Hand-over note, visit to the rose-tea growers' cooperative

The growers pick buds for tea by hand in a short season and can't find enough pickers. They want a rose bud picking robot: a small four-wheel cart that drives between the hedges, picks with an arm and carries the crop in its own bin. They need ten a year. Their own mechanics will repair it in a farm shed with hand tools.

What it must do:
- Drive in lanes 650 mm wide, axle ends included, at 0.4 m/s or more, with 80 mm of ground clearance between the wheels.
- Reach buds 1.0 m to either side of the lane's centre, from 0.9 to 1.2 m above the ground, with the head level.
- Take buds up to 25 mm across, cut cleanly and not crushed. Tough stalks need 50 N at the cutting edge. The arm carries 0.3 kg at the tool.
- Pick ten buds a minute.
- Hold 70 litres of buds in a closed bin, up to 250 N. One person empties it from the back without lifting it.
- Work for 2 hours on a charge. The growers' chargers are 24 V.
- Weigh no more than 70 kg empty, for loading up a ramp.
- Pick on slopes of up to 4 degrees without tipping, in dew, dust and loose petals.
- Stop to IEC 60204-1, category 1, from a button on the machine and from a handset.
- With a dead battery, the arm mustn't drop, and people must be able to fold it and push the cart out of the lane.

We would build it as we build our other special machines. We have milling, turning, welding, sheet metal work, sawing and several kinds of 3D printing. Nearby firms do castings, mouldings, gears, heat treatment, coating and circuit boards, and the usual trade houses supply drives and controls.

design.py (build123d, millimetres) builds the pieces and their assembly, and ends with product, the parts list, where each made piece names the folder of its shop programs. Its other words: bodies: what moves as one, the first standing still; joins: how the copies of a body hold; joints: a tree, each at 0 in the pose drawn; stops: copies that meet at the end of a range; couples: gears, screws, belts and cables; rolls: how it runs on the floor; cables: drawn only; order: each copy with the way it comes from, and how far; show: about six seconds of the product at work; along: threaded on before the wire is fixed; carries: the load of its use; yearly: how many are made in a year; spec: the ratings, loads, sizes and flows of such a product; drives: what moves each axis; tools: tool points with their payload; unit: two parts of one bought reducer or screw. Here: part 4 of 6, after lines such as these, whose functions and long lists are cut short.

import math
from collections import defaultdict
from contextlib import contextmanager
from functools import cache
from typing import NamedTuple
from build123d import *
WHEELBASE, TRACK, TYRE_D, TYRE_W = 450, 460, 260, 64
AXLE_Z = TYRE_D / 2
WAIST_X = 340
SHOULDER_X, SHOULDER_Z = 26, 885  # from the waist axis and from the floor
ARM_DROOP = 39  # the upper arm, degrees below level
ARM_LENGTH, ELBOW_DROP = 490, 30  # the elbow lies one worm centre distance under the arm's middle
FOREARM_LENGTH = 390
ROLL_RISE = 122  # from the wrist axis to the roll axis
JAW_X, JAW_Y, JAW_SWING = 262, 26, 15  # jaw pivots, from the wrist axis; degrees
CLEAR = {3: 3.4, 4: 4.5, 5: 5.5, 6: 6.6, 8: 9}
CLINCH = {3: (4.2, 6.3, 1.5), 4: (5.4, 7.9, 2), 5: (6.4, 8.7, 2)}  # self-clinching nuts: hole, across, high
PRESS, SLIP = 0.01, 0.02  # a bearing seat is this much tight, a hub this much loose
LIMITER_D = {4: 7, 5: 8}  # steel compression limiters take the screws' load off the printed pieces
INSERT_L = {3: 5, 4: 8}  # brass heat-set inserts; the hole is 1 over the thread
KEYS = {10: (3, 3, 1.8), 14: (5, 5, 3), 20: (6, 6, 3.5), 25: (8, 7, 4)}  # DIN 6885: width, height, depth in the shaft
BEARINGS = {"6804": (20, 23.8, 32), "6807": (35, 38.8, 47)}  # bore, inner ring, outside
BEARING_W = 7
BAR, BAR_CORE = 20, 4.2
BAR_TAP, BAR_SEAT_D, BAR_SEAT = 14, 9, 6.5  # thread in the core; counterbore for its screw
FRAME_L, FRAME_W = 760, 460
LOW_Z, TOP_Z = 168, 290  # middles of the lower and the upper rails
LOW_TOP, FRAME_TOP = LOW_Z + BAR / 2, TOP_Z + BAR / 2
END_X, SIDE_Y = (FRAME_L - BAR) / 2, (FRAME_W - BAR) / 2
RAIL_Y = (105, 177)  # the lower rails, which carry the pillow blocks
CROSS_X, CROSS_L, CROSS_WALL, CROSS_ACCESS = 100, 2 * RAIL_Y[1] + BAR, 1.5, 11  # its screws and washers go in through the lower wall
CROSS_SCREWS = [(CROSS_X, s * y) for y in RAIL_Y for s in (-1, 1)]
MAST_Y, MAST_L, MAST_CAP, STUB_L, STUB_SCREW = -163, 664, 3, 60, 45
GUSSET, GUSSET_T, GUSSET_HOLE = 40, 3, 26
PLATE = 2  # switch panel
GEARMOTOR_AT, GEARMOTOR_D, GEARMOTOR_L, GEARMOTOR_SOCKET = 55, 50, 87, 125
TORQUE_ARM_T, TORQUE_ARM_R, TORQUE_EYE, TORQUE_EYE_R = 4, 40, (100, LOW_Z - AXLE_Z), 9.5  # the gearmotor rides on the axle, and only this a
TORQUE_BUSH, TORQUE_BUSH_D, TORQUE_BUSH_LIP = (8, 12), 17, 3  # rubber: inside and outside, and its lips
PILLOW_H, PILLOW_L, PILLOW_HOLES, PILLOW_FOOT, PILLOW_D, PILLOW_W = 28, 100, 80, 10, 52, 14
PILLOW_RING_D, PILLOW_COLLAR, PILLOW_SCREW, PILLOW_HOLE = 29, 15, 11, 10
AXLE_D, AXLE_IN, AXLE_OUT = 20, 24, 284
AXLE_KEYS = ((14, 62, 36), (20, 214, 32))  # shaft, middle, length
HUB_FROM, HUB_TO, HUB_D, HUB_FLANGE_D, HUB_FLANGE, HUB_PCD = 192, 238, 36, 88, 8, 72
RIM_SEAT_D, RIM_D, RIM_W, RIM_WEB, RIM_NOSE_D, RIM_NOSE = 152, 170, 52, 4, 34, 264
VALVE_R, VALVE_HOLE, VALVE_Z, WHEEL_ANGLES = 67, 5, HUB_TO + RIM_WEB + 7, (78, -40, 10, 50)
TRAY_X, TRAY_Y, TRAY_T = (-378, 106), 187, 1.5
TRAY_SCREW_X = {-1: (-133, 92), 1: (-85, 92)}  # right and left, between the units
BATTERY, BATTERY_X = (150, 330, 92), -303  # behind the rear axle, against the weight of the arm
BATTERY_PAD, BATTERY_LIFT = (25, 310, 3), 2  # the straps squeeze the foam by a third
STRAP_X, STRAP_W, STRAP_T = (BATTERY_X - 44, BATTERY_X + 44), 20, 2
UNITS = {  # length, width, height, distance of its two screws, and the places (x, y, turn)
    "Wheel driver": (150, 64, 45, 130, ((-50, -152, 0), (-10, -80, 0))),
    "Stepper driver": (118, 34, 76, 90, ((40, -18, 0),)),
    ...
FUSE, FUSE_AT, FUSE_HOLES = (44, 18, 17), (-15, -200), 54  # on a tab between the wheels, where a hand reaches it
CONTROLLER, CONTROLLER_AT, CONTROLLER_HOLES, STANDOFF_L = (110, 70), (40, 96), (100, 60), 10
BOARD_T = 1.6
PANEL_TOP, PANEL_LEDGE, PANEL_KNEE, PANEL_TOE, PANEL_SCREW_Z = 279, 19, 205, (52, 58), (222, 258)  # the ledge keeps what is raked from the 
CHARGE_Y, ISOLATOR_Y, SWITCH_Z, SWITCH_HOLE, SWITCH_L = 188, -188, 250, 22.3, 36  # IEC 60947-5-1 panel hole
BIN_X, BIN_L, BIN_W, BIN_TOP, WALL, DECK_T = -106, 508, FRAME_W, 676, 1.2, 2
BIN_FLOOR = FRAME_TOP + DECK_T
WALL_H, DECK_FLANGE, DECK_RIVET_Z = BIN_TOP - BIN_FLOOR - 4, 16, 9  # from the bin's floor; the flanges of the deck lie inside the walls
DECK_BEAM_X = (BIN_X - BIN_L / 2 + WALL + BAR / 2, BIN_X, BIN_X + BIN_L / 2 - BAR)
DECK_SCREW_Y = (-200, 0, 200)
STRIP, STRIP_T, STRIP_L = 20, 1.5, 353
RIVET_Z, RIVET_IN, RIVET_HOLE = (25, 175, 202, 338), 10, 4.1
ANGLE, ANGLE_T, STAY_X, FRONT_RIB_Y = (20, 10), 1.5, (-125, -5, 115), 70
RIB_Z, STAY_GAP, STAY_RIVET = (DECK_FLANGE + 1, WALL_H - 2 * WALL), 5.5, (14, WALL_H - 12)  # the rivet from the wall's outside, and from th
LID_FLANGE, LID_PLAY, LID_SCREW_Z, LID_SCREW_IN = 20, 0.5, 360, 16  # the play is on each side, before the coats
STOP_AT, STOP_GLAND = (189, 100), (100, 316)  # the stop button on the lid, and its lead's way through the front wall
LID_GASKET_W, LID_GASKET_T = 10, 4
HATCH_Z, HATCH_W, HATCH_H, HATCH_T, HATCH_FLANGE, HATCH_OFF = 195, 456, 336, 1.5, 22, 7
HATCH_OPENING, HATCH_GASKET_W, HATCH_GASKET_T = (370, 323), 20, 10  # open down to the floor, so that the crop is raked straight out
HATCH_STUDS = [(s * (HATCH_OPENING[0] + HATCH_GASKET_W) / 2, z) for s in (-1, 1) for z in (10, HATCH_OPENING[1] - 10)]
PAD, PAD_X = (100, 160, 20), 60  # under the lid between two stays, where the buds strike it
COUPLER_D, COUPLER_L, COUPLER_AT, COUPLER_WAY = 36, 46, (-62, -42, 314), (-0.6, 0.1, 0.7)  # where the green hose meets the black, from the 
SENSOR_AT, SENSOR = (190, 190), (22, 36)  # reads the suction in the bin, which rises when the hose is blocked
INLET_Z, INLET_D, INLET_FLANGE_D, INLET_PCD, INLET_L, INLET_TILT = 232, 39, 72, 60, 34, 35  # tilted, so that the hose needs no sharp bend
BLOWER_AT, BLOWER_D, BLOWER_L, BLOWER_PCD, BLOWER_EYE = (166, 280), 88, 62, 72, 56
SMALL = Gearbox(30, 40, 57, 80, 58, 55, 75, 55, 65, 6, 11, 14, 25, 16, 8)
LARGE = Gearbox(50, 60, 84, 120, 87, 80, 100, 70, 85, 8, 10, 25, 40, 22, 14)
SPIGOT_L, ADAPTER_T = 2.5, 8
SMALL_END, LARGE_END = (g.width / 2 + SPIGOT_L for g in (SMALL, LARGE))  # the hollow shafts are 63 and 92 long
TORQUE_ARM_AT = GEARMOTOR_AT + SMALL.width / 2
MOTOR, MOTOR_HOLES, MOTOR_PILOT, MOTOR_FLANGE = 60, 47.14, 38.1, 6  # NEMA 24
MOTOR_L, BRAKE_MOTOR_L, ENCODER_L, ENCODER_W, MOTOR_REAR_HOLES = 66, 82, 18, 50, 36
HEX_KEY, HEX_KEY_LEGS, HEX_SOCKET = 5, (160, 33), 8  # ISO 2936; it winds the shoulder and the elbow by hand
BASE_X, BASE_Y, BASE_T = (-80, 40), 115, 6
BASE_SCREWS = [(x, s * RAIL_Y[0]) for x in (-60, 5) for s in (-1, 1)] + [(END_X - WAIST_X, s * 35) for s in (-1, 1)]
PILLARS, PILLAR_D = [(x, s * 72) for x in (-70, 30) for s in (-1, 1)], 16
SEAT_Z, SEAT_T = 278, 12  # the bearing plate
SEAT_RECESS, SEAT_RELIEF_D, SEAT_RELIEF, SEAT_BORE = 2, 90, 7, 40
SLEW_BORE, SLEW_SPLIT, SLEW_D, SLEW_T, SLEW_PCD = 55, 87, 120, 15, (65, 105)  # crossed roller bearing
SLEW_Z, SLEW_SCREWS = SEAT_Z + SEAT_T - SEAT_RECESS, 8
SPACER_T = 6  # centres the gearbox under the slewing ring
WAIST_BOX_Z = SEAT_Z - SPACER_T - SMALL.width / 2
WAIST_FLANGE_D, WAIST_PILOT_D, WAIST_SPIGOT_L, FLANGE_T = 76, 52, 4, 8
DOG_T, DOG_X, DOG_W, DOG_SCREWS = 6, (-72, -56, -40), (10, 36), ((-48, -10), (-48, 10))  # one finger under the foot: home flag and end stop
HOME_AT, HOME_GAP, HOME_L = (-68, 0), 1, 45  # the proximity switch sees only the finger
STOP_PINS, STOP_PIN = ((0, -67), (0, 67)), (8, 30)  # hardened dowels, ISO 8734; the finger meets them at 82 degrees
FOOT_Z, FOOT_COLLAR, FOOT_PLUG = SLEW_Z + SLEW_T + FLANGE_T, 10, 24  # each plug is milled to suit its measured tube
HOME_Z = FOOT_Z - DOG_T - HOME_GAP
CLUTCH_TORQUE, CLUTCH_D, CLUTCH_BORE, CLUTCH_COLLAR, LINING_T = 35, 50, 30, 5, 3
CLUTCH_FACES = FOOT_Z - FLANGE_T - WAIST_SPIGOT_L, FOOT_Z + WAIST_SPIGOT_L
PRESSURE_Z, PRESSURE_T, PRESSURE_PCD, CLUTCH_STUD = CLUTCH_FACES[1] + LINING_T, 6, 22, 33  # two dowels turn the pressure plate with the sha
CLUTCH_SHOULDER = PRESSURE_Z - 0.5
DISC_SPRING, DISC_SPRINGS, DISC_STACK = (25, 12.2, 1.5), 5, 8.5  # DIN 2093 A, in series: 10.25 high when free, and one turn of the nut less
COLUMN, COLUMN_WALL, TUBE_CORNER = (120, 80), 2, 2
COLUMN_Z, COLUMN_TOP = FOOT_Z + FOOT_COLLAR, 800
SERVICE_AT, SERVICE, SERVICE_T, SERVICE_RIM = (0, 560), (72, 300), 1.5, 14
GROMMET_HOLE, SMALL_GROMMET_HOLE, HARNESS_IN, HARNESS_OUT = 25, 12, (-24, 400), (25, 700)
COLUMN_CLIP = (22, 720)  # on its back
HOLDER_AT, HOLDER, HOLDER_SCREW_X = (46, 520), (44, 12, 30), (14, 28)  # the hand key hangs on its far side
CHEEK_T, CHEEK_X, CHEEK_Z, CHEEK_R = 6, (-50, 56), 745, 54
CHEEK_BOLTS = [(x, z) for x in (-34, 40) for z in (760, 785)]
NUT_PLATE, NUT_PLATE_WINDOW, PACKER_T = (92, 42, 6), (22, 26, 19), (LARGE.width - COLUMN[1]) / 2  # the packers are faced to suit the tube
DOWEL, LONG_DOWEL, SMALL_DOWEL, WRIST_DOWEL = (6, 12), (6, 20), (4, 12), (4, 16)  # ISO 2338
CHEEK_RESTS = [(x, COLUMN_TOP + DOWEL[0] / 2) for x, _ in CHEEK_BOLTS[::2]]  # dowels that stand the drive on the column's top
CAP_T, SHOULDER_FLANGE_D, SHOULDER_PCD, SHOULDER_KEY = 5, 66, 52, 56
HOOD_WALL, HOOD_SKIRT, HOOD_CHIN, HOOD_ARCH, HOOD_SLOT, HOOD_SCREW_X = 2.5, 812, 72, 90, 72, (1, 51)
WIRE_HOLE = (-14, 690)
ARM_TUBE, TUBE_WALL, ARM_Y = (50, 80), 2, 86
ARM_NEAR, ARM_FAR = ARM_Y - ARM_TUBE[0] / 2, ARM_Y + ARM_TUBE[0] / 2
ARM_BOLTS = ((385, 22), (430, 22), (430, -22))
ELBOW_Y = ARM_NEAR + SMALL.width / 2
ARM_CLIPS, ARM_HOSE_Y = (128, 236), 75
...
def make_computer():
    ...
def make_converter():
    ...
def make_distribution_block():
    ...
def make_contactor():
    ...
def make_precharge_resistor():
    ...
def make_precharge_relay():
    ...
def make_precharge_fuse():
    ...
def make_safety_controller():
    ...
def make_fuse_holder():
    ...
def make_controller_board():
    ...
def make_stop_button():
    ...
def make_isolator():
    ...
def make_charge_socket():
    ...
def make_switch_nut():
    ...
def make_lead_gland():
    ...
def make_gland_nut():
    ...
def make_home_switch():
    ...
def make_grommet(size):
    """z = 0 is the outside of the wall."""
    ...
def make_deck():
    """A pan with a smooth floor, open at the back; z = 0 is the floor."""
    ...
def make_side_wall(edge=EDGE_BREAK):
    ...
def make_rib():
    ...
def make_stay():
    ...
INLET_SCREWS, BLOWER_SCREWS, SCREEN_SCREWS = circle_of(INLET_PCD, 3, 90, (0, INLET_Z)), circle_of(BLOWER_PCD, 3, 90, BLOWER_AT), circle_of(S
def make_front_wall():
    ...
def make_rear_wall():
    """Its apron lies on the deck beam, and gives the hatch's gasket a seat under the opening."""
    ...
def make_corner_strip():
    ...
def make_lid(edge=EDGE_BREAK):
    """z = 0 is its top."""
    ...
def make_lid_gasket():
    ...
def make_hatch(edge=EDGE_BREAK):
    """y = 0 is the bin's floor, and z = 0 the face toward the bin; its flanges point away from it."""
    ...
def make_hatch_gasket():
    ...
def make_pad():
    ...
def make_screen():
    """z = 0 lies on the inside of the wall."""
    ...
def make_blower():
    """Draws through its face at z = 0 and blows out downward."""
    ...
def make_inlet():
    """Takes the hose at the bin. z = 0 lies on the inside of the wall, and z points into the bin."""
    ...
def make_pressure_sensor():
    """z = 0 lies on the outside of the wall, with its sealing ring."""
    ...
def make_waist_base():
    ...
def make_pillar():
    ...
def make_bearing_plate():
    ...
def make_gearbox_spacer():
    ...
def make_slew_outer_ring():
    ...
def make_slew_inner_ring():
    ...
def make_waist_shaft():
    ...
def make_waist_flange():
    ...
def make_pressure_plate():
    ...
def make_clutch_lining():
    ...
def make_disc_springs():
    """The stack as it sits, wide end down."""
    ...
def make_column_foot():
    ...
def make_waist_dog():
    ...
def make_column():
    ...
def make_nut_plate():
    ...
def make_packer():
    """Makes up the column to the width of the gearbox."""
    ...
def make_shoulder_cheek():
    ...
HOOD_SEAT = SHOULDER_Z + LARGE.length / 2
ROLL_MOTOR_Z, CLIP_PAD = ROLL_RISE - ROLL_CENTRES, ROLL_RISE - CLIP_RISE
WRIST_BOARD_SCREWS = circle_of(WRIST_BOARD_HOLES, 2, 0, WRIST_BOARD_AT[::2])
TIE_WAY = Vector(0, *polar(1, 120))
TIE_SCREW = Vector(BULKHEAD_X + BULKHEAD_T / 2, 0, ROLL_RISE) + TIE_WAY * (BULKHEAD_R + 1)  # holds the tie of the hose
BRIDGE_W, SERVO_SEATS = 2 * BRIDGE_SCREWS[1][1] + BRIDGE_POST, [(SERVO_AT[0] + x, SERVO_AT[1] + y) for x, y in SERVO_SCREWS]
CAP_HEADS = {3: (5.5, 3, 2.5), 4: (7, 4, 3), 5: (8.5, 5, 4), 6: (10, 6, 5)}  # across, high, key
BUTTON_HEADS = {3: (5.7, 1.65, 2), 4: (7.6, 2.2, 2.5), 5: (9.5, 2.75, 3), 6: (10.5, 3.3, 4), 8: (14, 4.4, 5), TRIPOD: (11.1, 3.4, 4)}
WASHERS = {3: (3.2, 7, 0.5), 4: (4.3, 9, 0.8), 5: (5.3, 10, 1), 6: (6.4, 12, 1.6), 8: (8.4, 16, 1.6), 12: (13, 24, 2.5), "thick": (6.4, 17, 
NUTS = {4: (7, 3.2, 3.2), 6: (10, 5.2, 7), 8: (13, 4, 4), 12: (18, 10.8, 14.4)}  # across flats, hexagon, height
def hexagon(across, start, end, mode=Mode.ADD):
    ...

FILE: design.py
def shank(d, length):
    tip = min(0.12 * d, 0.6)
    return [(0, -length), (d / 2 - tip, -length), (d / 2, tip - length)]


@cache
def make_cap_screw(d, length):
    head, high, key = CAP_HEADS[d]
    with BuildPart() as part:
        spun([*shank(d, length), (d / 2, 0), (head / 2, 0), (head / 2, 0.9 * high), (0.45 * head, high), (0, high)])
        hexagon(key, 0.45 * high, high, CUT)
    return part.part


@cache
def make_button_screw(d, length):
    head, high, key = BUTTON_HEADS[d]
    with BuildPart() as part:
        spun([*shank(d, length), (d / 2, 0), (head / 2, 0), (head / 2, 0.15 * high), (0.45 * head, 0.4 * high), (0.35 * head, 0.75 * high), (0.24 * head, high), (0, high)])
        hexagon(key, 0.4 * high, high, CUT)
    return part.part


@cache
def make_tapping_screw():
    with BuildPart() as part:
        spun([(0, -9.5), (0.6, -9.5), (2.1, -6.6), (2.1, 0), (4, 0), (4, 1.7), (2.6, 3), (0, 3)])
        for size in ((4.2, 0.9), (0.9, 4.2)):
            block(span(size[0]), span(size[1]), (1.2, 3), CUT)
    return part.part


@cache
def make_countersunk_screw(d, length):
    with BuildPart() as part:
        spun([*shank(d, length), (d / 2, -0.62 * d), (1.12 * d, 0), (0, 0)])
        hexagon(BUTTON_HEADS[d][2], -0.44 * d, 0, CUT)
    return part.part


@cache
def make_set_screw(d, length):
    with BuildPart() as part:
        spun([*shank(d, length), (d / 2, 0), (0, 0)])
        hexagon(d / 2, -0.39 * length, 0, CUT)
    return part.part


@cache
def make_bolt(d, length):
    with BuildPart() as part:
        spun([*shank(d, length), (d / 2, 0), (0, 0)])
        hexagon(NUTS[d][0], 0, 4)
    return part.part


@cache
def make_nut(d):
    across, flats, high = NUTS[d]
    with BuildPart() as part:
        hexagon(across, 0, flats)
        rod(0.92 * across, (0, 0, 0), Z, high)
        rod(d, (0, 0, 0), Z, high, CUT)
    return part.part


@cache
def make_washer(d):
    bore, outside, thick = WASHERS[d]
    with BuildPart() as part:
        spun([(bore / 2, 0), (outside / 2, 0), (outside / 2, thick), (bore / 2, thick)])
    return part.part


@cache
def make_knurled_nut():
    with BuildPart() as part:
        spun([(2.5, 0), (5, 0), (5, 6.5), (10, 6.5), (10, 11.5), (2.5, 11.5)])
    return part.part


@cache
def make_insert(d):
    with BuildPart() as part:
        spun([(d / 2, 0), (d / 2 + 0.5, 0), (d / 2 + 0.5, -INSERT_L[d]), (d / 2, -INSERT_L[d])])
    return part.part


@cache
def make_clinch_nut(d):
    hole, across, high = CLINCH[d]
    with BuildPart() as part:
        spun([(d / 2, -0.9), (hole / 2, -0.9), (hole / 2, 0), (across / 2, 0), (across / 2, high), (d / 2, high)])
    return part.part


@cache
def make_standoff():
    with BuildPart() as part:
        spun([(1.5, 0), (2.1, 0), (2.1, STANDOFF_L), (1.5, STANDOFF_L)])
    return part.part


@cache
def make_stud():
    with BuildPart() as part:
        spun([(0, 0), (2.5, 0), (2.5, 24.4), (1.9, 25), (0, 25)])
    return part.part


@cache
def make_rivet(grip):
    head = [(2, 0), (3.5, 0), (2.9, 1.3), (1.6, 2.1), (0, 2.4)]
    with BuildPart() as part:
        spun([(r, -grip - z) for r, z in head[::-1]] + head)
    return part.part


@cache
def make_pin(d, length):
    with BuildPart() as part:
        rod(d, (0, 0, 0), Z, length)
        chamfer(part.edges().filter_by(GeomType.CIRCLE), d / 10)
    return part.part


@cache
def make_limiter(screw, length):
    with BuildPart() as part:
        rod(LIMITER_D[screw], (0, 0, 0), -Z, length)
        chamfer(part.edges().sort_by(Axis.Z)[0], 0.3)
        pierce([(0, 0)], CLEAR[screw], -length, 0)
    return part.part


@cache
def make_key(shaft, length):
    """Parallel key, DIN 6885 A; it lies along z with its underside at y = 0."""
    with BuildPart() as part:
        with BuildSketch(Plane((0, 0, 0), x_dir=Z, z_dir=Y)):
            SlotOverall(length, KEYS[shaft][0])
        extrude(amount=KEYS[shaft][1])
    return part.part


@cache
def make_inner_ring(bearing):
    bore, ring, _ = BEARINGS[bearing]
    with BuildPart() as part:
        spun([(bore / 2, 0), (ring / 2, 0), (ring / 2, BEARING_W), (bore / 2, BEARING_W)])
    return part.part


@cache
def make_outer_ring(bearing):
    """With the balls and seals, which stand back from the faces."""
    _, ring, outside = BEARINGS[bearing]
    a, b, c = ring / 2 + 0.03, outside / 2 - 1.8, outside / 2
    with BuildPart() as part:
        spun([(a, 0.3), (b, 0.3), (b, 0), (c, 0), (c, BEARING_W), (b, BEARING_W), (b, BEARING_W - 0.3), (a, BEARING_W - 0.3)])
    return part.part


@cache
def make_circlip(shaft):
    groove, thick, _, breadth, lug = CIRCLIPS[shaft]
    eyes = [polar((groove + lug) / 2 - 0.5, s * 330 / shaft - 90) for s in BOTH]
    with BuildPart() as part:
        rod(groove + 2 * breadth, (0, 0, 0), Z, thick)
        if lug:
            pierce(eyes, lug + 1, 0, thick, mode=Mode.ADD)
            pierce(eyes, 2, 0, thick)
        pierce([(0, 0)], groove, 0, thick)
        block(span(1), (-groove, 0), (0, thick), CUT)
    return part.part


# ================================================================ Where each copy sits, in the order of assembly
places, bodies, joins, order = defaultdict(list), defaultdict(list), [], []
benches, slots = [order], {}


def name_at(piece, number=1):
    return f"{piece}-{number}"


class Link:
    """One rigid body, with the frame in which its pieces are placed."""

    def __init__(self, body, home=Location()):
        self.body, self.home = body, home

    def at(self, place=Location(), body=None):
        return Link(body or self.body, self.home * place)

    def point(self, p):
        return [round(v, 4) for v in (self.home * Location(Vector(p))).position]

    def way(self, v):
        return [round(b - a, 5) for a, b in zip((self.home.position), (self.home * Location(Vector(v).normalized())).position)]

    def add(self, piece, place=Location()):
        places[piece].append(self.home * place)
        bodies[self.body].append(name_at(piece, len(places[piece])))
        return bodies[self.body][-1]

    def step(self, names, way, travel):
        benches[-1].append({"put": list(names), "from": self.way(way), "travel": travel} if benches[-1] else {"put": list(names)})

    def put(self, piece, place=Location(), way=Z, travel=40):
        self.step([name := self.add(piece, place)], way, travel)
        return name

    def fasten(self, piece, points, out, into=None, join="press", come=None):
        """Screws, nuts or inserts at points of a face that looks along out."""
        names = [self.add(piece, frame(p, out)) for p in points]
        length = piece.rpartition("x")[2]
        self.step(names, come or out, float(length) + 2 if length[0].isdigit() else 25)
        joins.extend([name, into, join] for name in names if into)
        return names

    def bar(self, piece, place, way=Z, travel=40):
        """A profile, whose T-nuts slide in before it is fitted."""
        with self.aside(name_at(piece, len(places[piece]) + 1), way, travel):
            name = self.put(piece, place)
            axis, start, end = BARS[piece]
            slots[name] = benches[-1], Vector(self.at(place).way({"X": X, "Y": Y, "Z": Z}[axis])), end - start
        return name

    def screws(self, screw, points, out, washer=None):
        """Screws or nuts on washers; washer is a key of WASHERS."""
        if washer:
            self.fasten(f"{washer.capitalize()} washer" if isinstance(washer, str) else f"Washer M{washer}", points, out)
        self.fasten(screw, [Vector(p) + out * (WASHERS[washer][2] if washer else 0) for p in points], out)

    def to_slot(self, screw, profile, points, out, grip, washer=None):
        """Screws that hold something grip thick on T-nuts; the points lie on the profile's face."""
        bench, along, length = slots[profile]
        nuts = [Link("chassis").add("T-nut", frame(self.point(p), self.way(out), along)) for p in points]
        if len(bench) == 1:
            bench.append({"put": [], "from": list(along), "travel": length})
        bench[1]["put"] += nuts
        self.screws(screw, [Vector(p) + out * grip for p in points], out, washer)

    def bearing(self, size, z, housing, turns_with, way):
        rings = self.add(f"Bearing {size} outer ring", Pos(0, 0, z)), self.at(body=turns_with).add(f"Bearing {size} inner ring", Pos(0, 0, z))
        self.step(rings, way, 20)
        joins.append([rings[0], housing, "press"])
        return rings[1]

    def key(self, shaft, middle, length, into):
        joins.append([self.put(f"Key {KEYS[shaft][0]}x{length}", Pos(0, shaft / 2 - KEYS[shaft][2], middle), Y, 10), into, "press"])

    @contextmanager
    def aside(self, name, way, travel):
        """What is put inside this is built on the bench, and then fitted as one."""
        benches.append([])
        yield
        steps = benches.pop()
        benches[-1].append({"group": name, "steps": steps})
        benches[-1].append({"put": ["@" + name], "from": self.way(way), "travel": travel})


UPRIGHT = Rot(90, 0, 0)  # a flat piece on edge: its y goes up, its z toward -y
ALONG_Y, ALONG_X = frame((0, 0, 0), Y, -X), frame((0, 0, 0), X, Y)  # a turned piece lying down, with its y up

chassis = Link("chassis")
column = Link("column", Pos(WAIST_X, 0, 0))
arm = column.at(Pos(SHOULDER_X, 0, SHOULDER_Z) * Rot(0, ARM_DROOP, 0), "upper arm")
forearm = arm.at(Pos(ARM_LENGTH, 0, -ELBOW_DROP) * Rot(0, -ARM_DROOP, 0), "forearm")
coupler = forearm.at(frame(COUPLER_AT, COUPLER_WAY, Y.cross(Vector(COUPLER_WAY))))
carrier = forearm.at(Pos(0, 0, FOREARM_LENGTH), "carrier")
head = carrier.at(Pos(0, 0, ROLL_RISE), "head")
WHEELS = {f"{end} {side} wheel": (i, j) for end, i in (("front", 1), ("rear", -1)) for side, j in (("right", -1), ("left", 1))}
worm_drives = {}


def lower_frame():
    rear = chassis.bar("Rear beam", Pos(-END_X, 0, LOW_Z) * Rot(0, 0, 180))
    rails = {s * y: chassis.bar("Lower rail", Pos(0, s * y, LOW_Z), X) for y in RAIL_Y for s in BOTH}
    front = chassis.bar("Front beam", Pos(END_X, 0, LOW_Z), X)
    for s in BOTH:
        chassis.fasten("Cap screw M5x25", [(s * (FRAME_L / 2 - BAR_SEAT), y, LOW_Z) for y in rails], X * s)
    posts = {(i, j): chassis.bar("Post", Pos(i * END_X, j * SIDE_Y, LOW_TOP)) for i in BOTH for j in BOTH}
    mast = chassis.bar("Mast", Pos(END_X, MAST_Y, LOW_TOP))
    chassis.put("Mast stub", Pos(END_X, MAST_Y + BAR, LOW_TOP))
    chassis.fasten("Cap screw M5x25", on(corners(2 * END_X, 2 * SIDE_Y) + [(END_X, MAST_Y), (END_X, MAST_Y + BAR)], LOW_Z - BAR / 2 + BAR_SEAT), -Z)
    chassis.to_slot("Button screw M5x25", mast, [(END_X, MAST_Y + BAR / 2, LOW_TOP + STUB_SCREW)], Y, BAR)
    chassis.put("Cross beam", Pos(CROSS_X, 0, LOW_Z - BAR), -Z)
    for x, y in CROSS_SCREWS:
        chassis.to_slot("Button screw M5x8", rails[y], [(x, y, LOW_Z - BAR / 2)], -Z, CROSS_WALL, 5)
    return rails, posts, front


def axle_links(wheel):
    """The frame of a wheel's drive, and that of the wheel as it stands turned."""
    i, j = WHEELS[wheel]
    fixed = chassis.at(frame((i * WHEELBASE / 2, 0, AXLE_Z), Y * j, X * -j))
    return fixed, fixed.at(Rot(0, 0, dict(zip(WHEELS, WHEEL_ANGLES))[wheel]), wheel)


def wheel_drive(wheel, rails):
    (i, j), (fixed, turning) = WHEELS[wheel], axle_links(wheel)
    flip, eye_at = Rot(0, 0 if i == j else 180, 0), (i * j * TORQUE_EYE[0], TORQUE_EYE[1])  # motor and torque arm stand toward the middle
    with fixed.aside(f"{wheel} drive", -Y, 160):
        axle = turning.put("Axle")
        for y, s in zip(RAIL_Y, BOTH):
            seat = Pos(0, 0, y) * Rot(0, 90 - 90 * s, 0)
            fixed.step([fixed.add("Pillow block", seat), turning.add("Pillow block ring", seat)], Z * s, 130)
            turning.fasten("Set screw M4x5", [(0, -(AXLE_D - SLIP) / 2 - 5, y + s * PILLOW_SCREW)], -Y)
        for key in AXLE_KEYS:
            turning.key(*key, axle)
        with fixed.aside(f"{wheel} gearmotor", -Z, 80):
            seat = Pos(0, 0, GEARMOTOR_AT) * flip
            fixed.step([fixed.add("Gearmotor", seat), turning.add("Gearmotor output", seat)], Z, 0)
            lever = fixed.put("Torque arm", Pos(0, 0, TORQUE_ARM_AT + TORQUE_ARM_T / 2) * flip * Pos(0, 0, -TORQUE_ARM_T / 2))
            fixed.fasten("Button screw M6x12", on(circle_of(SMALL.pcd), TORQUE_ARM_AT + TORQUE_ARM_T), Z)
            bush = [fixed.put(piece, Pos(*eye_at, TORQUE_ARM_AT), Z, 20) for piece in ("Torque bush", "Torque bush sleeve")]
            joins.append([bush[0], lever, "snap"])
        turning.screws("Button screw M6x16", [(0, 0, GEARMOTOR_AT - SMALL_END)], -Z, "thick")
    for y in RAIL_Y:  # each axle is set square to the rails with a gauge before these are tightened
        fixed.to_slot("Cap screw M5x18", rails[j * y], [(s * PILLOW_HOLES / 2, PILLOW_H, y) for s in BOTH], -Y, PILLOW_FOOT, "thick")
    side = RAIL_Y[0] - BAR / 2
    fixed.to_slot("Button screw M5x20", rails[j * RAIL_Y[0]], [(*eye_at, side)], -Z, side - TORQUE_ARM_AT + TORQUE_BUSH_LIP, 5)


def wheel_on(wheel):
    _, link = axle_links(wheel)
    link.put("Wheel hub", travel=100)
    link.step([link.add("Rim"), link.add("Tyre", Pos(0, 0, TRACK / 2)), link.add("Valve", Pos(VALVE_R, 0, VALVE_Z))], Z, 100)
    link.fasten("Bolt M6x12", on(circle_of(HUB_PCD), HUB_TO + RIM_WEB), Z)
    link.screws("Lock nut M12", [(0, 0, RIM_NOSE)], Z, 12)


def tray(rails):
    top = chassis.at(Pos(0, 0, LOW_TOP + TRAY_T))
    with top.aside("electrics", Z, 130):
        plate = top.put("Tray", Pos(0, 0, -TRAY_T))
        top.fasten(f"Standoff M3x{STANDOFF_L}", on(STANDOFFS, -TRAY_T), Z, plate, come=-Z)
        top.fasten("Clinch nut M4", on(FUSE_SCREWS, -TRAY_T), -Z, plate)
        top.put("Controller board", Pos(*CONTROLLER_AT, STANDOFF_L - TRAY_T))
        top.fasten("Button screw M3x8", on(STANDOFFS, STANDOFF_L - TRAY_T + BOARD_T), Z)
        top.put("Fuse holder", Pos(*FUSE_AT))
        top.fasten("Button screw M4x8", on(FUSE_SCREWS, 3), Z)
        joins.extend([top.put("Battery pad", Pos(x, 0)), plate, "glue"] for x in STRAP_X)
        for piece, (*_, spots) in UNITS.items():
            for (x, y, angle), screws in zip(spots, UNIT_SCREWS[piece]):
                top.put(piece, Pos(x, y) * Rot(0, 0, angle))
                top.fasten("Button screw M4x10", on(screws, -TRAY_T), -Z)
    top.put("Battery", Pos(BATTERY_X, 0, BATTERY_LIFT))
    for x in STRAP_X:
        top.put("Battery strap", Pos(x, 0), travel=100)
    for s in BOTH:
        y = s * RAIL_Y[1]
        chassis.to_slot("Button screw M5x8", rails[y], [(x, y, LOW_TOP) for x in TRAY_SCREW_X[s]], Z, TRAY_T, 5)
        chassis.to_slot("Button screw M5x10", rails[y], [(x, y, LOW_TOP) for x in STRAP_X], Z, TRAY_T + STRAP_T, 5)


def worm_drive(joint, box, size, g, motor, output, turned=0):
    """A gearbox with its motor; box is the gearbox's own frame, and its wheel stands turned in it."""
    face = box.at(frame((g.centres, g.flange, 0), -Y, X))
    rotor = face.at(body=f"{joint} rotor")
    parts = box.add(f"{size} gearbox"), box.at(body=output).add(f"{size} worm wheel", Rot(0, 0, turned)), rotor.add(f"{size} worm")
    box.step(parts, Z, 0)
    face.step(motor_parts := (face.add(motor), rotor.add(f"{motor} rotor")), -Z, 40)
    face.fasten("Cap screw M4x12", on(corners(MOTOR_HOLES, MOTOR_HOLES), -MOTOR_FLANGE), -Z)
    worm_drives[joint] = dict(motor=list(motor_parts), gears=[parts[2], parts[1]], face=face)


def waist(rails, front):
    fixed = column.at(body="chassis")
    with fixed.aside("waist stand", Z, 40):
        fixed.put("Waist base", Pos(0, 0, LOW_TOP))
        fixed.step([fixed.add("Pillar", Pos(*p, LOW_TOP + BASE_T)) for p in PILLARS], Z, 20)
        fixed.fasten("Countersunk screw M6x16", on(PILLARS, LOW_TOP), -Z)
    for profile, points in ((rails[-RAIL_Y[0]], BASE_SCREWS[0:4:2]), (rails[RAIL_Y[0]], BASE_SCREWS[1:4:2]), (front, BASE_SCREWS[4:])):
        fixed.to_slot("Cap screw M5x12", profile, on(points, LOW_TOP), Z, BASE_T, 5)
    box = fixed.at(frame((0, 0, WAIST_BOX_Z), -Z, -X))
    with fixed.aside("waist drive", Z, 100):
        worm_drive("waist", box, "Small", SMALL, "Stepper", "column")
        fixed.put("Gearbox spacer", Pos(0, 0, SEAT_Z - SPACER_T))
        plate = fixed.put("Bearing plate", Pos(0, 0, SEAT_Z))
        fixed.fasten("Dowel 8x30", on(STOP_PINS, SEAT_Z + 1), Z, plate)
        fixed.fasten("Button screw M6x20", on(circle_of(SMALL.pcd), SEAT_Z + SEAT_T - SEAT_RELIEF), Z)
        fixed.fasten("Home switch", [(*HOME_AT, HOME_Z)], Z)
        fixed.fasten("Thin nut M8x1", [(*HOME_AT, SEAT_Z)], -Z)
    fixed.fasten("Cap screw M6x25", on(PILLARS, SEAT_Z + SEAT_T), Z)
    fixed.step([fixed.add("Slewing outer ring", Pos(0, 0, SLEW_Z)), column.add("Slewing inner ring", Pos(0, 0, SLEW_Z))], Z, 30)
    fixed.fasten("Cap screw M5x20", on(SLEW_OUTER_SCREWS, SLEW_Z + SLEW_T - 5), Z)
    with column.aside("waist shaft", Z, 100):
        column.key(*KEY_SEATS["Waist shaft"][0], shaft := column.put("Waist shaft"))
        column.fasten("Dowel 4x12", on(PRESSURE_DOWELS, CLUTCH_SHOULDER - SMALL_DOWEL[1] / 2), Z, shaft)
        for piece, z in (("Clutch lining", CLUTCH_FACES[0] - LINING_T), ("Waist flange", 0), ("Clutch lining", CLUTCH_FACES[1]), ("Pressure plate", PRESSURE_Z),
                         ("Disc springs", PRESSURE_Z + PRESSURE_T)):
            column.put(piece, Pos(0, 0, z), travel=60)
        column.fasten("Lock nut M12", [(0, 0, PRESSURE_Z + PRESSURE_T + DISC_STACK)], Z)  # set on the bench, with a torque wrench on the flange
    with column.aside("column foot", Z, 60):
        column.put("Column foot")
        column.put("Waist dog", Pos(0, 0, FOOT_Z - DOG_T), -Z)
        column.fasten("Cap screw M5x16", on(DOG_SCREWS, COLUMN_Z), Z)
    column.fasten("Cap screw M5x30", on(SLEW_INNER_SCREWS, COLUMN_Z), Z)


def upper_frame(posts):
    rails = {s: chassis.bar(f"{side} top rail", Pos(0, s * SIDE_Y, TOP_Z)) for s, side in zip(BOTH, ("Right", "Left"))}
    chassis.fasten("Cap screw M5x25", on(corners(2 * END_X, 2 * SIDE_Y), FRAME_TOP - BAR_SEAT), Z)
    beams = [chassis.bar("Deck beam", Pos(x, 0, TOP_Z)) for x in DECK_BEAM_X]
    for s in BOTH:
        chassis.fasten("Cap screw M5x25", [(x, s * (FRAME_W / 2 - BAR_SEAT), TOP_Z) for x in DECK_BEAM_X], Y * s)
    for (i, j), post in posts.items():
        corner = chassis.at(frame((i * (END_X - BAR / 2), j * SIDE_Y, TOP_Z - BAR / 2), -Z, X * -i))
        corner.put("Gusset", way=Y * i * j, travel=30)
        corner.to_slot("Button screw M5x8", rails[j], [(GUSSET_HOLE, 0, 0)], Z, GUSSET_T)
        corner.to_slot("Button screw M5x8", post, [(0, 0, GUSSET_HOLE)], X, GUSSET_T)
    back = chassis.at(Pos(-FRAME_L / 2, 0, 0))
    with back.aside("switches", -X, 60):
        back.put("Switch panel")
        for piece, y in (("Charge socket", CHARGE_Y), ("Isolator", ISOLATOR_Y)):
            back.put(piece, frame((-PLATE, y, SWITCH_Z), -X, Z), -X, 50)
            back.put("Switch nut", frame((0, y, SWITCH_Z), X, Y), X, 50)
    for j in BOTH:
        back.to_slot("Button screw M5x8", posts[-1, j], [(0, j * SIDE_Y, z) for z in PANEL_SCREW_Z], -X, PLATE, 5)
    return beams


def bin_frame(floor, x):
    """Two ribs and their stay, riveted on the bench; the ribs are bonded to the side walls."""
    with floor.aside(f"bin frame {len(places['Stay']) + 1}", Y, 40):
        floor.put("Stay", frame((x, 0, WALL_H - WALL), -Y, -Z))
        ribs = [floor.put("Rib", frame((x, s * (BIN_W / 2 - WALL), sum(RIB_Z) / 2), Z * -s, Y * -s), -X) for s in BOTH]
        floor.fasten("Rivet 4x3", [(x + ANGLE_T, s * (BIN_W / 2 - STAY_RIVET[0]), STAY_RIVET[1]) for s in BOTH], X)
    return ribs

def front_fittings(front, sheet):
    joins.extend([front.put("Rib", frame((s * FRONT_RIB_Y, WALL, sum(RIB_Z) / 2), Z * s, Y), Y), sheet, "glue"] for s in BOTH)
    with front.aside("inlet", Y, 40):
        front.fasten("Insert M3x5", across(INLET_SCREWS, WALL), -Y, front.put("Inlet", Pos(0, WALL, INLET_Z) * ALONG_Y))
    front.put("Blower", Pos(BLOWER_AT[0], 0, BLOWER_AT[1]) * UPRIGHT, -Y)
    front.fasten("Button screw M4x6", across(BLOWER_SCREWS, WALL), Y)
    with front.aside("screen", Y, 40):
        front.fasten("Insert M3x5", across(SCREEN_SCREWS, WALL), -Y, front.put("Screen", Pos(BLOWER_AT[0], WALL, BLOWER_AT[1]) * ALONG_Y))
    front.fasten("Button screw M3x6", across(INLET_SCREWS + SCREEN_SCREWS, 0), -Y)
    front.fasten("Lead gland", across([STOP_GLAND], 0), -Y)
    front.fasten("Pressure sensor", across([SENSOR_AT], 0), -Y)
    front.fasten("Gland nut", across([STOP_GLAND, SENSOR_AT], WALL), Y)


def bin_on(beams):
    floor = chassis.at(Pos(BIN_X, 0, BIN_FLOOR))
    right, left = floor.at(Pos(0, -BIN_W / 2)), floor.at(Pos(0, BIN_W / 2) * Rot(0, 0, 180))
    front, rear = floor.at(Pos(BIN_L / 2, 0) * Rot(0, 0, 90)), floor.at(Pos(-BIN_L / 2, 0) * Rot(0, 0, -90))
    walls, sheets = ((front, BIN_W), (right, BIN_L), (left, BIN_L), (rear, BIN_W)), []
    deck = floor.put("Deck")
    for x, beam in zip(DECK_BEAM_X, beams):
        chassis.to_slot("Button screw M5x8", beam, [(x, y, FRAME_TOP) for y in DECK_SCREW_Y], Z, DECK_T, 5)
    with floor.aside("bin", Z, 40):
        for (side, width), piece in zip(walls, ("Front wall", "Side wall", "Side wall", "Rear wall")):
            with side.aside(name_at(piece, len(places[piece]) + 1), -Y, 40):
                sheets.append(side.put(piece))
                side.fasten("Clinch nut M4", across(lid_screws(width), WALL), Y, sheets[-1])
                if side is front:
                    front_fittings(front, sheets[-1])
                if side is rear:
                    rear.fasten("Stud M5x25", across(HATCH_STUDS, WALL), -Y, sheets[-1], come=Y)
            if side is right:
                frames = [bin_frame(floor, x) for x in STAY_X]
        joins.extend([rib, sheet, "glue"] for ribs in frames for rib, sheet in zip(ribs, sheets[1:3]))
        for (side, width), sheet in zip(walls, sheets):
            strip = side.put("Corner strip", Pos(-width / 2 - STRIP_T, -STRIP_T), -X - Y)
            joins.extend([sheet, other, "glue"] for other in (strip, deck))  # sealant in every seam and corner, so that the blower draws through the hose
        for side, width in walls:
            side.fasten("Rivet 4x3.9" if side in (front, rear) else "Rivet 4x2.7", [(s * (width / 2 - RIVET_IN), -STRIP_T, z) for s in BOTH for z in RIVET_Z], -Y)
    for side in (right, left):
        side.fasten("Rivet 4x3.2", [(0, 0, DECK_RIVET_Z)], -Y)
    top = floor.at(Pos(0, 0, BIN_TOP - BIN_FLOOR))
    with top.aside("lid", Z, 50):
        lid = top.put("Lid")
        joins.append([top.put("Lid gasket", Pos(0, 0, -WALL - LID_GASKET_T), -Z), lid, "glue"])
        joins.append([top.put("Pad", Pos(PAD_X, 0, -WALL - PAD[2]), -Z), lid, "glue"])
        top.put("Stop button", Pos(*STOP_AT), travel=50)
        top.put("Switch nut", frame((*STOP_AT, -WALL), -Z), -Z, 50)
    for side, width in walls:
        side.fasten("Button screw M4x6", across(lid_screws(width), -WALL - LID_PLAY), -Y)
    door = rear.at(Pos(0, -HATCH_OFF) * UPRIGHT)
    with door.aside("hatch", Z, 50):
        hatch = door.put("Hatch")
        joins.append([door.put("Hatch gasket", Pos(0, 0, -HATCH_GASKET_T), -Z), hatch, "glue"])
    door.fasten("Knurled nut M5", on(HATCH_STUDS, HATCH_T), Z)


def cheek_pair(joint, axis, g, spots, turning, dowel, dowels, washer=None):
    """Two cheeks on a gearbox's spigots, and the keyed flange shaft, which runs in the gearbox's own bearings; axis has its z toward the flange."""
    moving, name, end, cheeks = axis.at(Rot(0, 0, ARM_DROOP), turning), joint.capitalize(), -g.width / 2 - SPIGOT_L, []
    for s, (link, place) in zip((1, -1), spots):
        cheeks.append(link.add(f"{name} cheek", place))
        axis.step(cheeks[-1:], Z * s, 20)
        axis.screws(f"Button screw M{g.thread}x16", on(circle_of(g.pcd), s * (g.width / 2 + CHEEK_T)), Z * s, washer)
    with moving.aside(f"{joint} shaft", Z, 120):
        shaft = moving.put(f"{name} shaft")
        moving.key(*KEY_SEATS[f"{name} shaft"][0], shaft)
        moving.fasten(dowel, dowels, Z, shaft)
    moving.put(f"{name} cap", frame((0, 0, end), -Z), -Z)
    moving.fasten("Countersunk screw M6x16", [(0, 0, end - CAP_T)], -Z)
    return cheeks


def column_up():
    half, face = COLUMN[1] / 2, LARGE.width / 2
    tube = column.put("Column")
    for s in BOTH:
        column.fasten("Button screw M6x16", [p for p, out in FOOT_SCREWS if out.Y == s], Y * s)
        column.put("Nut plate", Pos(0, s * (half - COLUMN_WALL - NUT_PLATE[2] / 2) + NUT_PLATE[2] / 2) * UPRIGHT, travel=70)
        column.put("Packer", Pos(NUT_PLATE_AT[0], s * half) * Rot(0, 0, 90 + 90 * s) * Pos(-NUT_PLATE_AT[0], 0) * UPRIGHT, Y * s)
        column.fasten("Countersunk screw M4x12", across([NUT_PLATE_AT], s * face), Y * s)
    column.fasten("Grommet", across((HARNESS_IN, HARNESS_OUT), half), Y, tube, "snap")
    column.fasten("Small grommet", facing([WIRE_HOLE], COLUMN[0] / 2), X, tube, "snap")
    pivot = column.at(Pos(SHOULDER_X, 0, SHOULDER_Z))
    with column.aside("shoulder drive", Z, 200):
        worm_drive("shoulder", pivot.at(frame((0, 0, 0), -Y, -X)), "Large", LARGE, "Shoulder motor", "upper arm", -ARM_DROOP)
        spots = [(column, Pos(0, y) * UPRIGHT) for y in (face + CHEEK_T, -face)]
        cheeks = cheek_pair("shoulder", pivot.at(frame((0, 0, 0), Y, X)), LARGE, spots, "upper arm", "Dowel 6x12", on(SHOULDER_DOWELS, ARM_NEAR - FLANGE_T), LARGE.thread)
        for s, cheek in zip((1, -1), cheeks):
            column.fasten("Dowel 6x12", across(CHEEK_RESTS, s * (face + CHEEK_T - DOWEL[1])), Y * s, cheek)
    for s in BOTH:
        column.screws("Button screw M6x20", across(CHEEK_BOLTS, s * (face + CHEEK_T)), Y * s, 6)
    column.put("Service cover", Pos(0, -half) * UPRIGHT, -Y)
    column.fasten("Tapping screw 4.2x9.5", across(SERVICE_SCREWS, -half - SERVICE_T), -Y)
    column.put("Draw-wire encoder", Pos(COLUMN[0] / 2, 0), X)
    column.fasten("Tapping screw 4.2x9.5", facing(WIRE_SCREWS, COLUMN[0] / 2 + 3), X)
    clip(column, frame((-COLUMN[0] / 2, *COLUMN_CLIP), -X, -Y))
    holder = column.put("Key holder", Pos(HOLDER_AT[0], half, HOLDER_AT[1]), Y)
    column.fasten("Tapping screw 4.2x9.5", across(HOLDER_SCREWS, half + CLIP_FOOT), Y)
    joins.append([column.put("Hand key", Pos(HOLDER_AT[0], half + HOLDER[1] / 2, HOLDER_AT[1]), travel=HEX_KEY_LEGS[0] + 5), holder, "rests"])


def clip(link, place, screw="Tapping screw 4.2x9.5"):
    link.at(place).put("Hose clip")
    link.at(place).fasten(screw, [(CLIP_SCREW, 0, CLIP_FOOT)], Z)


def upper_arm():
    pivot, far = (ARM_LENGTH, ELBOW_Y, -ELBOW_DROP), ARM_NEAR + SMALL.width
    with arm.aside("upper arm", Y, 30):
        tube = arm.put("Upper arm")
        arm.step([arm.add("Sleeve", frame(p, Y)) for p in across((*SHOULDER_BOLTS, *ARM_BOLTS), ARM_NEAR + TUBE_WALL)], Y, 60)
        joins.append([arm.put("Arm cap", way=-X), tube, "glue"])
        with arm.aside("elbow drive", X, 120):
            worm_drive("elbow", arm.at(frame(pivot, Y, Z)), "Small", SMALL, "Brake stepper", "forearm", -ARM_DROOP)
            spots = [(arm, Pos(0, y) * UPRIGHT) for y in (ARM_NEAR, far + CHEEK_T)]
            cheek_pair("elbow", arm.at(frame(pivot, -Y, -Z)), SMALL, spots, "forearm", "Dowel 6x20", on(ELBOW_SHAFT_DOWELS, ELBOW_Y - ELBOW_FACE - FLANGE_T))
        arm.fasten("Cap screw M6x80", across(ARM_BOLTS, ARM_NEAR - CHEEK_T), -Y)
        arm.screws("Lock nut M6", across(ARM_BOLTS, far + CHEEK_T), Y, 6)
        with arm.aside("driver bracket", X, 40):
            arm.fasten("Clinch nut M3", across(DRIVER_SCREWS + DRIVER_COVER_SCREWS, DRIVER_Y + DRIVER_BRACKET_T), Y, arm.put("Driver bracket"))
        arm.fasten("Button screw M4x8", facing(circle_of(MOTOR_REAR_HOLES, 2, 0, (ELBOW_Y, 0)), MOTOR_END + DRIVER_BRACKET_T), X)
        seat = Pos(DRIVER_X, DRIVER_Y) * UPRIGHT
        arm.put("Elbow driver", seat, -Y)
        arm.fasten("Button screw M3x8", across(DRIVER_SCREWS, DRIVER_Y - 3), -Y)
        arm.put("Driver cover", seat, -Y)
        arm.fasten("Cap screw M3x20", across(DRIVER_COVER_SCREWS, DRIVER_Y - DRIVER_COVER[2] + DRIVER_COVER_SEAT), -Y)
        anchor = arm.put("Wire anchor", way=-Z)
        arm.put("Wire thimble", frame(WIRE_PIN, Y), -Z, 20)
        arm.fasten("Dowel 4x12", [Vector(WIRE_PIN) + Y * SMALL_DOWEL[1] / 2], -Y, anchor)
        arm.put("Cable guide", way=-Z)
        arm.fasten("Tapping screw 4.2x9.5", on(ANCHOR_SCREWS + GUIDE_SCREWS, -ARM_TUBE[1] / 2 - CLIP_FOOT), -Z)
        for x in ARM_CLIPS:
            clip(arm, frame((x, ARM_HOSE_Y, ARM_TUBE[1] / 2), Z, Y))
    arm.screws("Cap screw M6x70", across(SHOULDER_BOLTS, far), Y, 6)


def forearm_on():
    half, wrist = FOREARM_TUBE[1] / 2, carrier.at(body="forearm")
    axis = wrist.at(ALONG_Y)
    turning = axis.at(body="carrier")
    with forearm.aside("forearm", -Y, 30):
        hub, tube = forearm.put("Elbow hub"), forearm.put("Forearm", travel=50)
        forearm.fasten("Limiter 8x17", across(circle_of(ELBOW_PCD), ELBOW_FACE - ELBOW_FLOOR), -Y, hub)
        with wrist.aside("wrist", Z, 50):
            drum = wrist.put("Wrist drum")
            wrist.fasten("Insert M3x5", across(WRIST_CAP_SCREWS + WRIST_EARS, -DRUM_W / 2), -Y, drum)
            wrist.fasten("Insert M4x8", across(WRIST_CAP_SCREWS, DRUM_W / 2), Y, drum)
            wrist.fasten("Dowel 4x12", across(CARTRIDGE_DOWELS, CARTRIDGE_FACE - SMALL_DOWEL[1]), Y, drum)
            joins.extend([plug, tube, "glue"] for plug in (hub, drum))  # epoxy fills the play of the printed plugs, and sets before the bolts are tightened
            joins.append([wrist.put("Cable gland", frame((-NECK_W / 2, 0, NECK_Z), -X, -Y), -X, 25), drum, "press"])
            with axis.aside("wrist cartridge", Z, 50):
                shaft = turning.put("Wrist shaft")
                turning.fasten("Dowel 4x16", on(WRIST_DOWELS, WRIST_FACE - WRIST_FLANGE_T), Z, shaft)
                with axis.aside("wrist bearings", -Z, 50):  # pressed on by the inner rings, through the spacer
                    cartridge = axis.put("Wrist cartridge")
                    rings = [axis.bearing("6804", CARTRIDGE_BEARINGS[0], cartridge, "carrier", -Z)]
                    turning.put("Wrist spacer")
                    rings.append(axis.bearing("6804", CARTRIDGE_BEARINGS[1], cartridge, "carrier", Z))
                joins.extend([ring, shaft, "press"] for ring in rings)
                joins.append([turning.put("Circlip 20", Pos(0, 0, CARTRIDGE_BEARINGS[0] - CIRCLIPS[20][1]), -Z, 20), shaft, "snap"])
            wrist.fasten("Button screw M4x10", across(WRIST_CAP_SCREWS, CARTRIDGE_FACE), Y)
            axis.step([axis.add("Wrist actuator", Pos(0, 0, ACTUATOR_Y)), turning.add("Wrist actuator shaft", Pos(0, 0, ACTUATOR_Y))], -Z, 60)
            wrist.fasten("Button screw M4x45", across(circle_of(ACTUATOR_PCD), CARTRIDGE_FACE), Y)
            wrist.put("Wrist cap", Pos(0, -DRUM_W / 2) * UPRIGHT, -Y, 80)
            wrist.fasten("Black screw M3x18", across(WRIST_CAP_SCREWS, -DRUM_W / 2 - WRIST_CAP_H), -Y)
            wrist.fasten("Button screw M3x8", across(WRIST_EARS, -DRUM_W / 2 - WRIST_CAP_WALL), -Y)
        forearm.fasten("Button screw M4x45", across(FOREARM_BOLTS, -half), -Y)
        forearm.fasten("Nut M4", across(FOREARM_BOLTS, half), Y)
        for x, z, angle in FOREARM_CLIPS:
            clip(forearm, Pos(x, -half, z) * UPRIGHT * Rot(0, 0, angle))
    forearm.put("Elbow clamp plate", Pos(0, ELBOW_FACE - ELBOW_FLOOR) * UPRIGHT, -Y, 50)
    forearm.fasten("Cap screw M5x25", across(circle_of(ELBOW_PCD), ELBOW_FACE - ELBOW_FLOOR - CLAMP_T), -Y)


def carrier_on():
    axis = head.at(ALONG_X)
    fixed, motor = axis.at(body="carrier"), carrier.at(Pos(0, 0, ROLL_MOTOR_Z) * ALONG_X)
    pinion = motor.at(Rot(0, 0, 180 / ROLL_TEETH[0]), "roll pinion")
    with carrier.aside("carrier", Y, 90):
        frame_piece = carrier.put("Carrier")
        carrier.fasten("Insert M3x5", across(WRIST_BOARD_SCREWS, WRIST_BOARD_AT[1]), -Y, frame_piece)
        carrier.fasten("Insert M4x8", [(x, CLIP_SCREW, CLIP_PAD) for x in CARRIER_CLIPS], Z, frame_piece)
        carrier.fasten("Insert M3x5", [TIE_SCREW], TIE_WAY, frame_piece)
        carrier.fasten("Black screw M3x8", [TIE_SCREW], TIE_WAY)
        carrier.fasten("Limiter 7x14", across(circle_of(WRIST_PCD), WRIST_FACE + CARRIER_T), Y, frame_piece)
        fixed.fasten("Limiter 7x10", on(ROLL_SCREWS, BULKHEAD_X), -Z, frame_piece)
        face = Pos(0, 0, BULKHEAD_X)
        motor.step([motor.add("Roll motor", face), pinion.add("Roll motor shaft", face)], -Z, 40)
        motor.screws("Cap screw M3x16", on(circle_of(ROLL_MOTOR_PCD), ROLL_X), Z, 3)
        pinion.put("Roll pinion")
        pinion.fasten("Set screw M4x5", [(0, 0.5 - ROLL_SHAFT / 2 - 5, PINION_SCREW_X)], -Y)
        with axis.aside("roll unit", Z, 60):
            spindle = axis.put("Roll spindle")
            with fixed.aside("roll bearings", -Z, 50):  # pressed on by the inner rings, through the spacer
                housing = fixed.put("Roll housing")
                fixed.fasten("Dowel 4x16", on(ROLL_DOWELS, ROLL_X + WRIST_DOWEL[1] / 2), -Z, housing)
                rings = [fixed.bearing("6807", ROLL_X, housing, "head", -Z)]
                axis.put("Roll spacer")
                rings.append(fixed.bearing("6807", ROLL_X + ROLL_HOUSING_L - BEARING_W, housing, "head", Z))
            joins.extend([ring, spindle, "press"] for ring in rings)
            joins.append([axis.put("Circlip 35", Pos(0, 0, ROLL_X - CIRCLIPS[35][1]), -Z, 20), spindle, "snap"])
        fixed.screws("Cap screw M4x20", on(ROLL_SCREWS, BULKHEAD_X), -Z, 4)
        axis.put("Roll gear")
        with axis.aside("head body", Z, 40):
            body = head.put("Head body")
            axis.fasten("Limiter 7x18", on(HEAD_SCREWS, HEAD_X + HEAD_FLANGE_T), Z, body, come=-Z)
            head.fasten("Insert M3x5", on(BRIDGE_SCREWS, BRIDGE_Z), Z, body)
        for piece, lift in (("Washer M4", 0), ("Cap screw M4x25", WASHERS[4][2])):  # each comes from its own side, between drum and yoke
            for p in HEAD_SCREWS:
                name = axis.add(piece, frame((*p, HEAD_X + HEAD_FLANGE_T + lift), Z))
                benches[-1].append({"put": [name], "path": [[travel * v for v in axis.way(way)] for way, travel in ((Z, 70), (p, 80))]})
        carrier.put("Wrist board", Pos(*WRIST_BOARD_AT) * UPRIGHT, -Y, 24)
        carrier.fasten("Button screw M3x6", across(WRIST_BOARD_SCREWS, WRIST_BOARD_AT[1] - BOARD_T), -Y)
        for x in CARRIER_CLIPS:
            clip(carrier, frame((x, 0, CLIP_PAD), Z, Y), "Button screw M4x10")
    carrier.put("Wrist clamp plate", Pos(0, WRIST_FACE + CARRIER_T) * ALONG_Y, Y)
    carrier.fasten("Cap screw M4x20", across(circle_of(WRIST_PCD), WRIST_FACE + CARRIER_T + CLAMP_T), Y)
    return body


def jaws_on(body):
    eye = Pos(CAMERA_AT[0], 0, CAMERA_AT[1])
    head.step([head.add("Depth camera", eye), head.add("Depth camera window", eye)], -Y, 50)
    head.fasten("Camera screw", across([CAMERA_AT], CAMERA[1] / 2 + CAMERA_TAB), Y)
    head.fasten("Pin 5x60", on(PIVOTS, PIN_Z), Z, body)
    output = head.at(Pos(*SERVO_AT) * Rot(0, 0, SERVO_MESH), "servo pinion")
    head.step([head.add("Servo", Pos(*SERVO_AT, SERVO_Z)), output.add("Servo output", Pos(0, 0, SERVO_Z))], -Z, 60)
    head.fasten("Black screw M3x8", on(SERVO_SEATS, SERVO_Z + SERVO_SHELF - SERVO_SEAT), Z)
    output.put("Servo pinion")
    output.screws("Button screw M4x8", [(0, 0, SERVO_PINION_Z[1])], Z, 4)
    for side, s, lever, edge, top, thick, washer in (("Right", -1, "Drive sector", "Blade", BLADE_Z, BLADE_T, None), ("Left", 1, "Idler sector", "Anvil", ANVIL_Z, ANVIL_T, "wide")):
        jaw = head.at(body=f"{side.lower()} jaw")
        tail, foot = [(JAW_X + x, s * JAW_Y) for x in SECTOR_SCREWS], [(x, s * y) for x, y in LIP_SCREWS]
        with jaw.aside(f"{side.lower()} jaw", Z, 100):
            shell = jaw.put(f"{side} shell")
            jaw.fasten("Insert M3x5", on(tail, SECTOR_Z), Z, shell)
            jaw.fasten("Insert M3x5", on(foot, SHELL[0][0]), -Z, shell)
            jaw.fasten("Dowel 4x12", [(JAW_X + SECTOR_DOWEL, s * JAW_Y, SECTOR_Z + SECTOR_T - SMALL_DOWEL[1])], Z, shell)
            plate = jaw.put(lever, Pos(JAW_X, s * JAW_Y, SECTOR_Z))
            jaw.fasten("Button screw M3x10", on(tail, SECTOR_Z + SECTOR_T), Z)
            for z, out, seat in ((SECTOR_Z + SECTOR_T, Z, plate), (JAW_FOOT, -Z, shell)):
                jaw.fasten("Jaw bush", [(JAW_X, s * JAW_Y, z)], out, seat)
        jaw.put(f"{side} lip", Pos(0, 0, top), Y * s)
        jaw.put(edge, Pos(0, 0, top - thick), -Z)
        jaw.screws("Button screw M3x20", on(foot, top - thick), -Z, washer)
    head.fasten("Wave spring", on(PIVOTS, JAW_TOP), Z)
    head.put("Bridge")
    head.fasten("Button screw M3x12", on(BRIDGE_SCREWS, BRIDGE_Z + BRIDGE_T), Z)


def covers_on():
    column.put("Hood", travel=220)
    column.fasten("Cap screw M5x12", [(x, 0, HOOD_SEAT + 5) for x in HOOD_SCREW_X], Z)
    top = chassis.at(Pos(END_X, MAST_Y, LOW_TOP + MAST_L + MAST_CAP))
    top.put("Mast cap", Pos(0, 0, -MAST_CAP))
    top.step([top.add("Ball head foot"), top.add("Ball head", Pos(0, 0, MAST_HEAD_H))], Z, 20)  # aimed once and locked by its knob, so no joint
    top.put("Mast camera", Pos(MAST_CAMERA_X, 0, MAST_HEAD_H), X, 20)
    coupler.put("Hose coupler", way=-Y)  # only the hoses carry it, so that they can slide in their clips and give the wrist its slack
    for wheel in WHEELS:
        wheel_on(wheel)


def fit_everything():
    rails, posts, front = lower_frame()
    for wheel in WHEELS:
        wheel_drive(wheel, rails)
    tray(rails)
    waist(rails, front)
    bin_on(upper_frame(posts))
    column_up()
    upper_arm()
    forearm_on()
    jaws_on(carrier_on())
    covers_on()


fit_everything()


if __name__ == "__main__":
    assembly = Compound(children=[
        *[at * make_rear_beam() for at in places["Rear beam"]],  # Rear beam
        *[at * make_lower_rail() for at in places["Lower rail"]],  # Lower rail
        *[at * make_front_beam() for at in places["Front beam"]],  # Front beam
        *[at * make_post() for at in places["Post"]],  # Post
        *[at * make_mast() for at in places["Mast"]],  # Mast
        *[at * make_mast_stub() for at in places["Mast stub"]],  # Mast stub
        *[at * make_cross_beam() for at in places["Cross beam"]],  # Cross beam
        *[at * make_t_nut() for at in places["T-nut"]],  # T-nut
        *[at * make_axle() for at in places["Axle"]],  # Axle
        *[at * make_pillow_block() for at in places["Pillow block"]],  # Pillow block
        *[at * make_pillow_ring() for at in places["Pillow block ring"]],  # Pillow block ring
        *[at * make_key(14, 36) for at in places["Key 5x36"]],  # Key 5x36
        *[at * make_key(20, 32) for at in places["Key 6x32"]],  # Key 6x32
        *[at * make_gearmotor() for at in places["Gearmotor"]],  # Gearmotor
        *[at * make_small_worm_wheel() for at in places["Gearmotor output"]],  # Gearmotor output
        *[at * make_torque_arm() for at in places["Torque arm"]],  # Torque arm
        *[at * make_torque_bush() for at in places["Torque bush"]],  # Torque bush
        *[at * make_torque_bush_sleeve() for at in places["Torque bush sleeve"]],  # Torque bush sleeve
        *[at * make_washer("thick") for at in places["Thick washer"]],  # Thick washer
        *[at * make_tray() for at in places["Tray"]],  # Tray
        *[at * make_controller_board() for at in places["Controller board"]],  # Controller board
        *[at * make_fuse_holder() for at in places["Fuse holder"]],  # Fuse holder
        *[at * make_battery_pad() for at in places["Battery pad"]],  # Battery pad
        *[at * make_wheel_driver() for at in places["Wheel driver"]],  # Wheel driver
        *[at * make_stepper_driver() for at in places["Stepper driver"]],  # Stepper driver
        *[at * make_servo_driver() for at in places["Servo driver"]],  # Servo driver
        *[at * make_computer() for at in places["Computer"]],  # Computer
        *[at * make_converter() for at in places["Converter"]],  # Converter
        *[at * make_distribution_block() for at in places["Distribution block"]],  # Distribution block
        *[at * make_contactor() for at in places["Contactor"]],  # Contactor
        *[at * make_precharge_resistor() for at in places["Precharge resistor"]],  # Precharge resistor
        *[at * make_precharge_relay() for at in places["Precharge relay"]],  # Precharge relay
        *[at * make_precharge_fuse() for at in places["Precharge fuse"]],  # Precharge fuse
        *[at * make_safety_controller() for at in places["Safety controller"]],  # Safety controller
        *[at * make_battery() for at in places["Battery"]],  # Battery
        *[at * make_battery_strap() for at in places["Battery strap"]],  # Battery strap
        *[at * make_waist_base() for at in places["Waist base"]],  # Waist base
        *[at * make_pillar() for at in places["Pillar"]],  # Pillar
        *[at * make_small_gearbox() for at in places["Small gearbox"]],  # Small gearbox
        *[at * make_small_worm_wheel() for at in places["Small worm wheel"]],  # Small worm wheel
        *[at * make_small_worm() for at in places["Small worm"]],  # Small worm
        *[at * make_stepper() for at in places["Stepper"]],  # Stepper
        *[at * make_rotor(SMALL.input) for at in places["Stepper rotor"]],  # Stepper rotor
        *[at * make_gearbox_spacer() for at in places["Gearbox spacer"]],  # Gearbox spacer
        *[at * make_bearing_plate() for at in places["Bearing plate"]],  # Bearing plate
        *[at * make_home_switch() for at in places["Home switch"]],  # Home switch
        *[at * make_slew_outer_ring() for at in places["Slewing outer ring"]],  # Slewing outer ring
        *[at * make_slew_inner_ring() for at in places["Slewing inner ring"]],  # Slewing inner ring
        *[at * make_waist_shaft() for at in places["Waist shaft"]],  # Waist shaft
        *[at * make_clutch_lining() for at in places["Clutch lining"]],  # Clutch lining
        *[at * make_waist_flange() for at in places["Waist flange"]],  # Waist flange
        *[at * make_pressure_plate() for at in places["Pressure plate"]],  # Pressure plate
        *[at * make_disc_springs() for at in places["Disc springs"]],  # Disc springs
        *[at * make_column_foot() for at in places["Column foot"]],  # Column foot
        *[at * make_waist_dog() for at in places["Waist dog"]],  # Waist dog
        *[at * make_right_top_rail() for at in places["Right top rail"]],  # Right top rail
        *[at * make_left_top_rail() for at in places["Left top rail"]],  # Left top rail
        *[at * make_deck_beam() for at in places["Deck beam"]],  # Deck beam
        *[at * make_gusset() for at in places["Gusset"]],  # Gusset
        *[at * make_switch_panel() for at in places["Switch panel"]],  # Switch panel
        *[at * make_charge_socket() for at in places["Charge socket"]],  # Charge socket
        *[at * make_switch_nut() for at in places["Switch nut"]],  # Switch nut
        *[at * make_isolator() for at in places["Isolator"]],  # Isolator
        *[at * make_deck() for at in places["Deck"]],  # Deck
        *[at * make_front_wall() for at in places["Front wall"]],  # Front wall
        *[at * make_side_wall() for at in places["Side wall"]],  # Side wall
        *[at * make_rib() for at in places["Rib"]],  # Rib
        *[at * make_stay() for at in places["Stay"]],  # Stay
        *[at * make_rear_wall() for at in places["Rear wall"]],  # Rear wall
        *[at * make_corner_strip() for at in places["Corner strip"]],  # Corner strip
        *[at * make_rivet(WALL + STRIP_T) for at in places["Rivet 4x2.7"]],  # Rivet 4x2.7
        *[at * make_rivet(2 * ANGLE_T) for at in places["Rivet 4x3"]],  # Rivet 4x3
        *[at * make_rivet(WALL + DECK_T) for at in places["Rivet 4x3.2"]],  # Rivet 4x3.2
        *[at * make_rivet(2 * WALL + STRIP_T) for at in places["Rivet 4x3.9"]],  # Rivet 4x3.9
        *[at * make_inlet() for at in places["Inlet"]],  # Inlet
        *[at * make_blower() for at in places["Blower"]],  # Blower
        *[at * make_screen() for at in places["Screen"]],  # Screen
        *[at * make_lead_gland() for at in places["Lead gland"]],  # Lead gland

        *[at * make_pressure_sensor() for at in places["Pressure sensor"]],  # Pressure sensor
        *[at * make_gland_nut() for at in places["Gland nut"]],  # Gland nut
        *[at * make_lid() for at in places["Lid"]],  # Lid
        *[at * make_lid_gasket() for at in places["Lid gasket"]],  # Lid gasket
        *[at * make_pad() for at in places["Pad"]],  # Pad
        *[at * make_stop_button() for at in places["Stop button"]],  # Stop button
        *[at * make_hatch() for at in places["Hatch"]],  # Hatch
        *[at * make_hatch_gasket() for at in places["Hatch gasket"]],  # Hatch gasket
        *[at * make_column() for at in places["Column"]],  # Column
        *[at * make_nut_plate() for at in places["Nut plate"]],  # Nut plate
        *[at * make_packer() for at in places["Packer"]],  # Packer
        *[at * make_grommet(GROMMET_HOLE) for at in places["Grommet"]],  # Grommet
        *[at * make_grommet(SMALL_GROMMET_HOLE) for at in places["Small grommet"]],  # Small grommet
        *[at * make_large_gearbox() for at in places["Large gearbox"]],  # Large gearbox
        *[at * make_large_worm_wheel() for at in places["Large worm wheel"]],  # Large worm wheel
        *[at * make_large_worm() for at in places["Large worm"]],  # Large worm
        *[at * make_shoulder_motor() for at in places["Shoulder motor"]],  # Shoulder motor
        *[at * make_rotor(LARGE.input) for at in places["Shoulder motor rotor"]],  # Shoulder motor rotor
        *[at * make_shoulder_cheek() for at in places["Shoulder cheek"]],  # Shoulder cheek
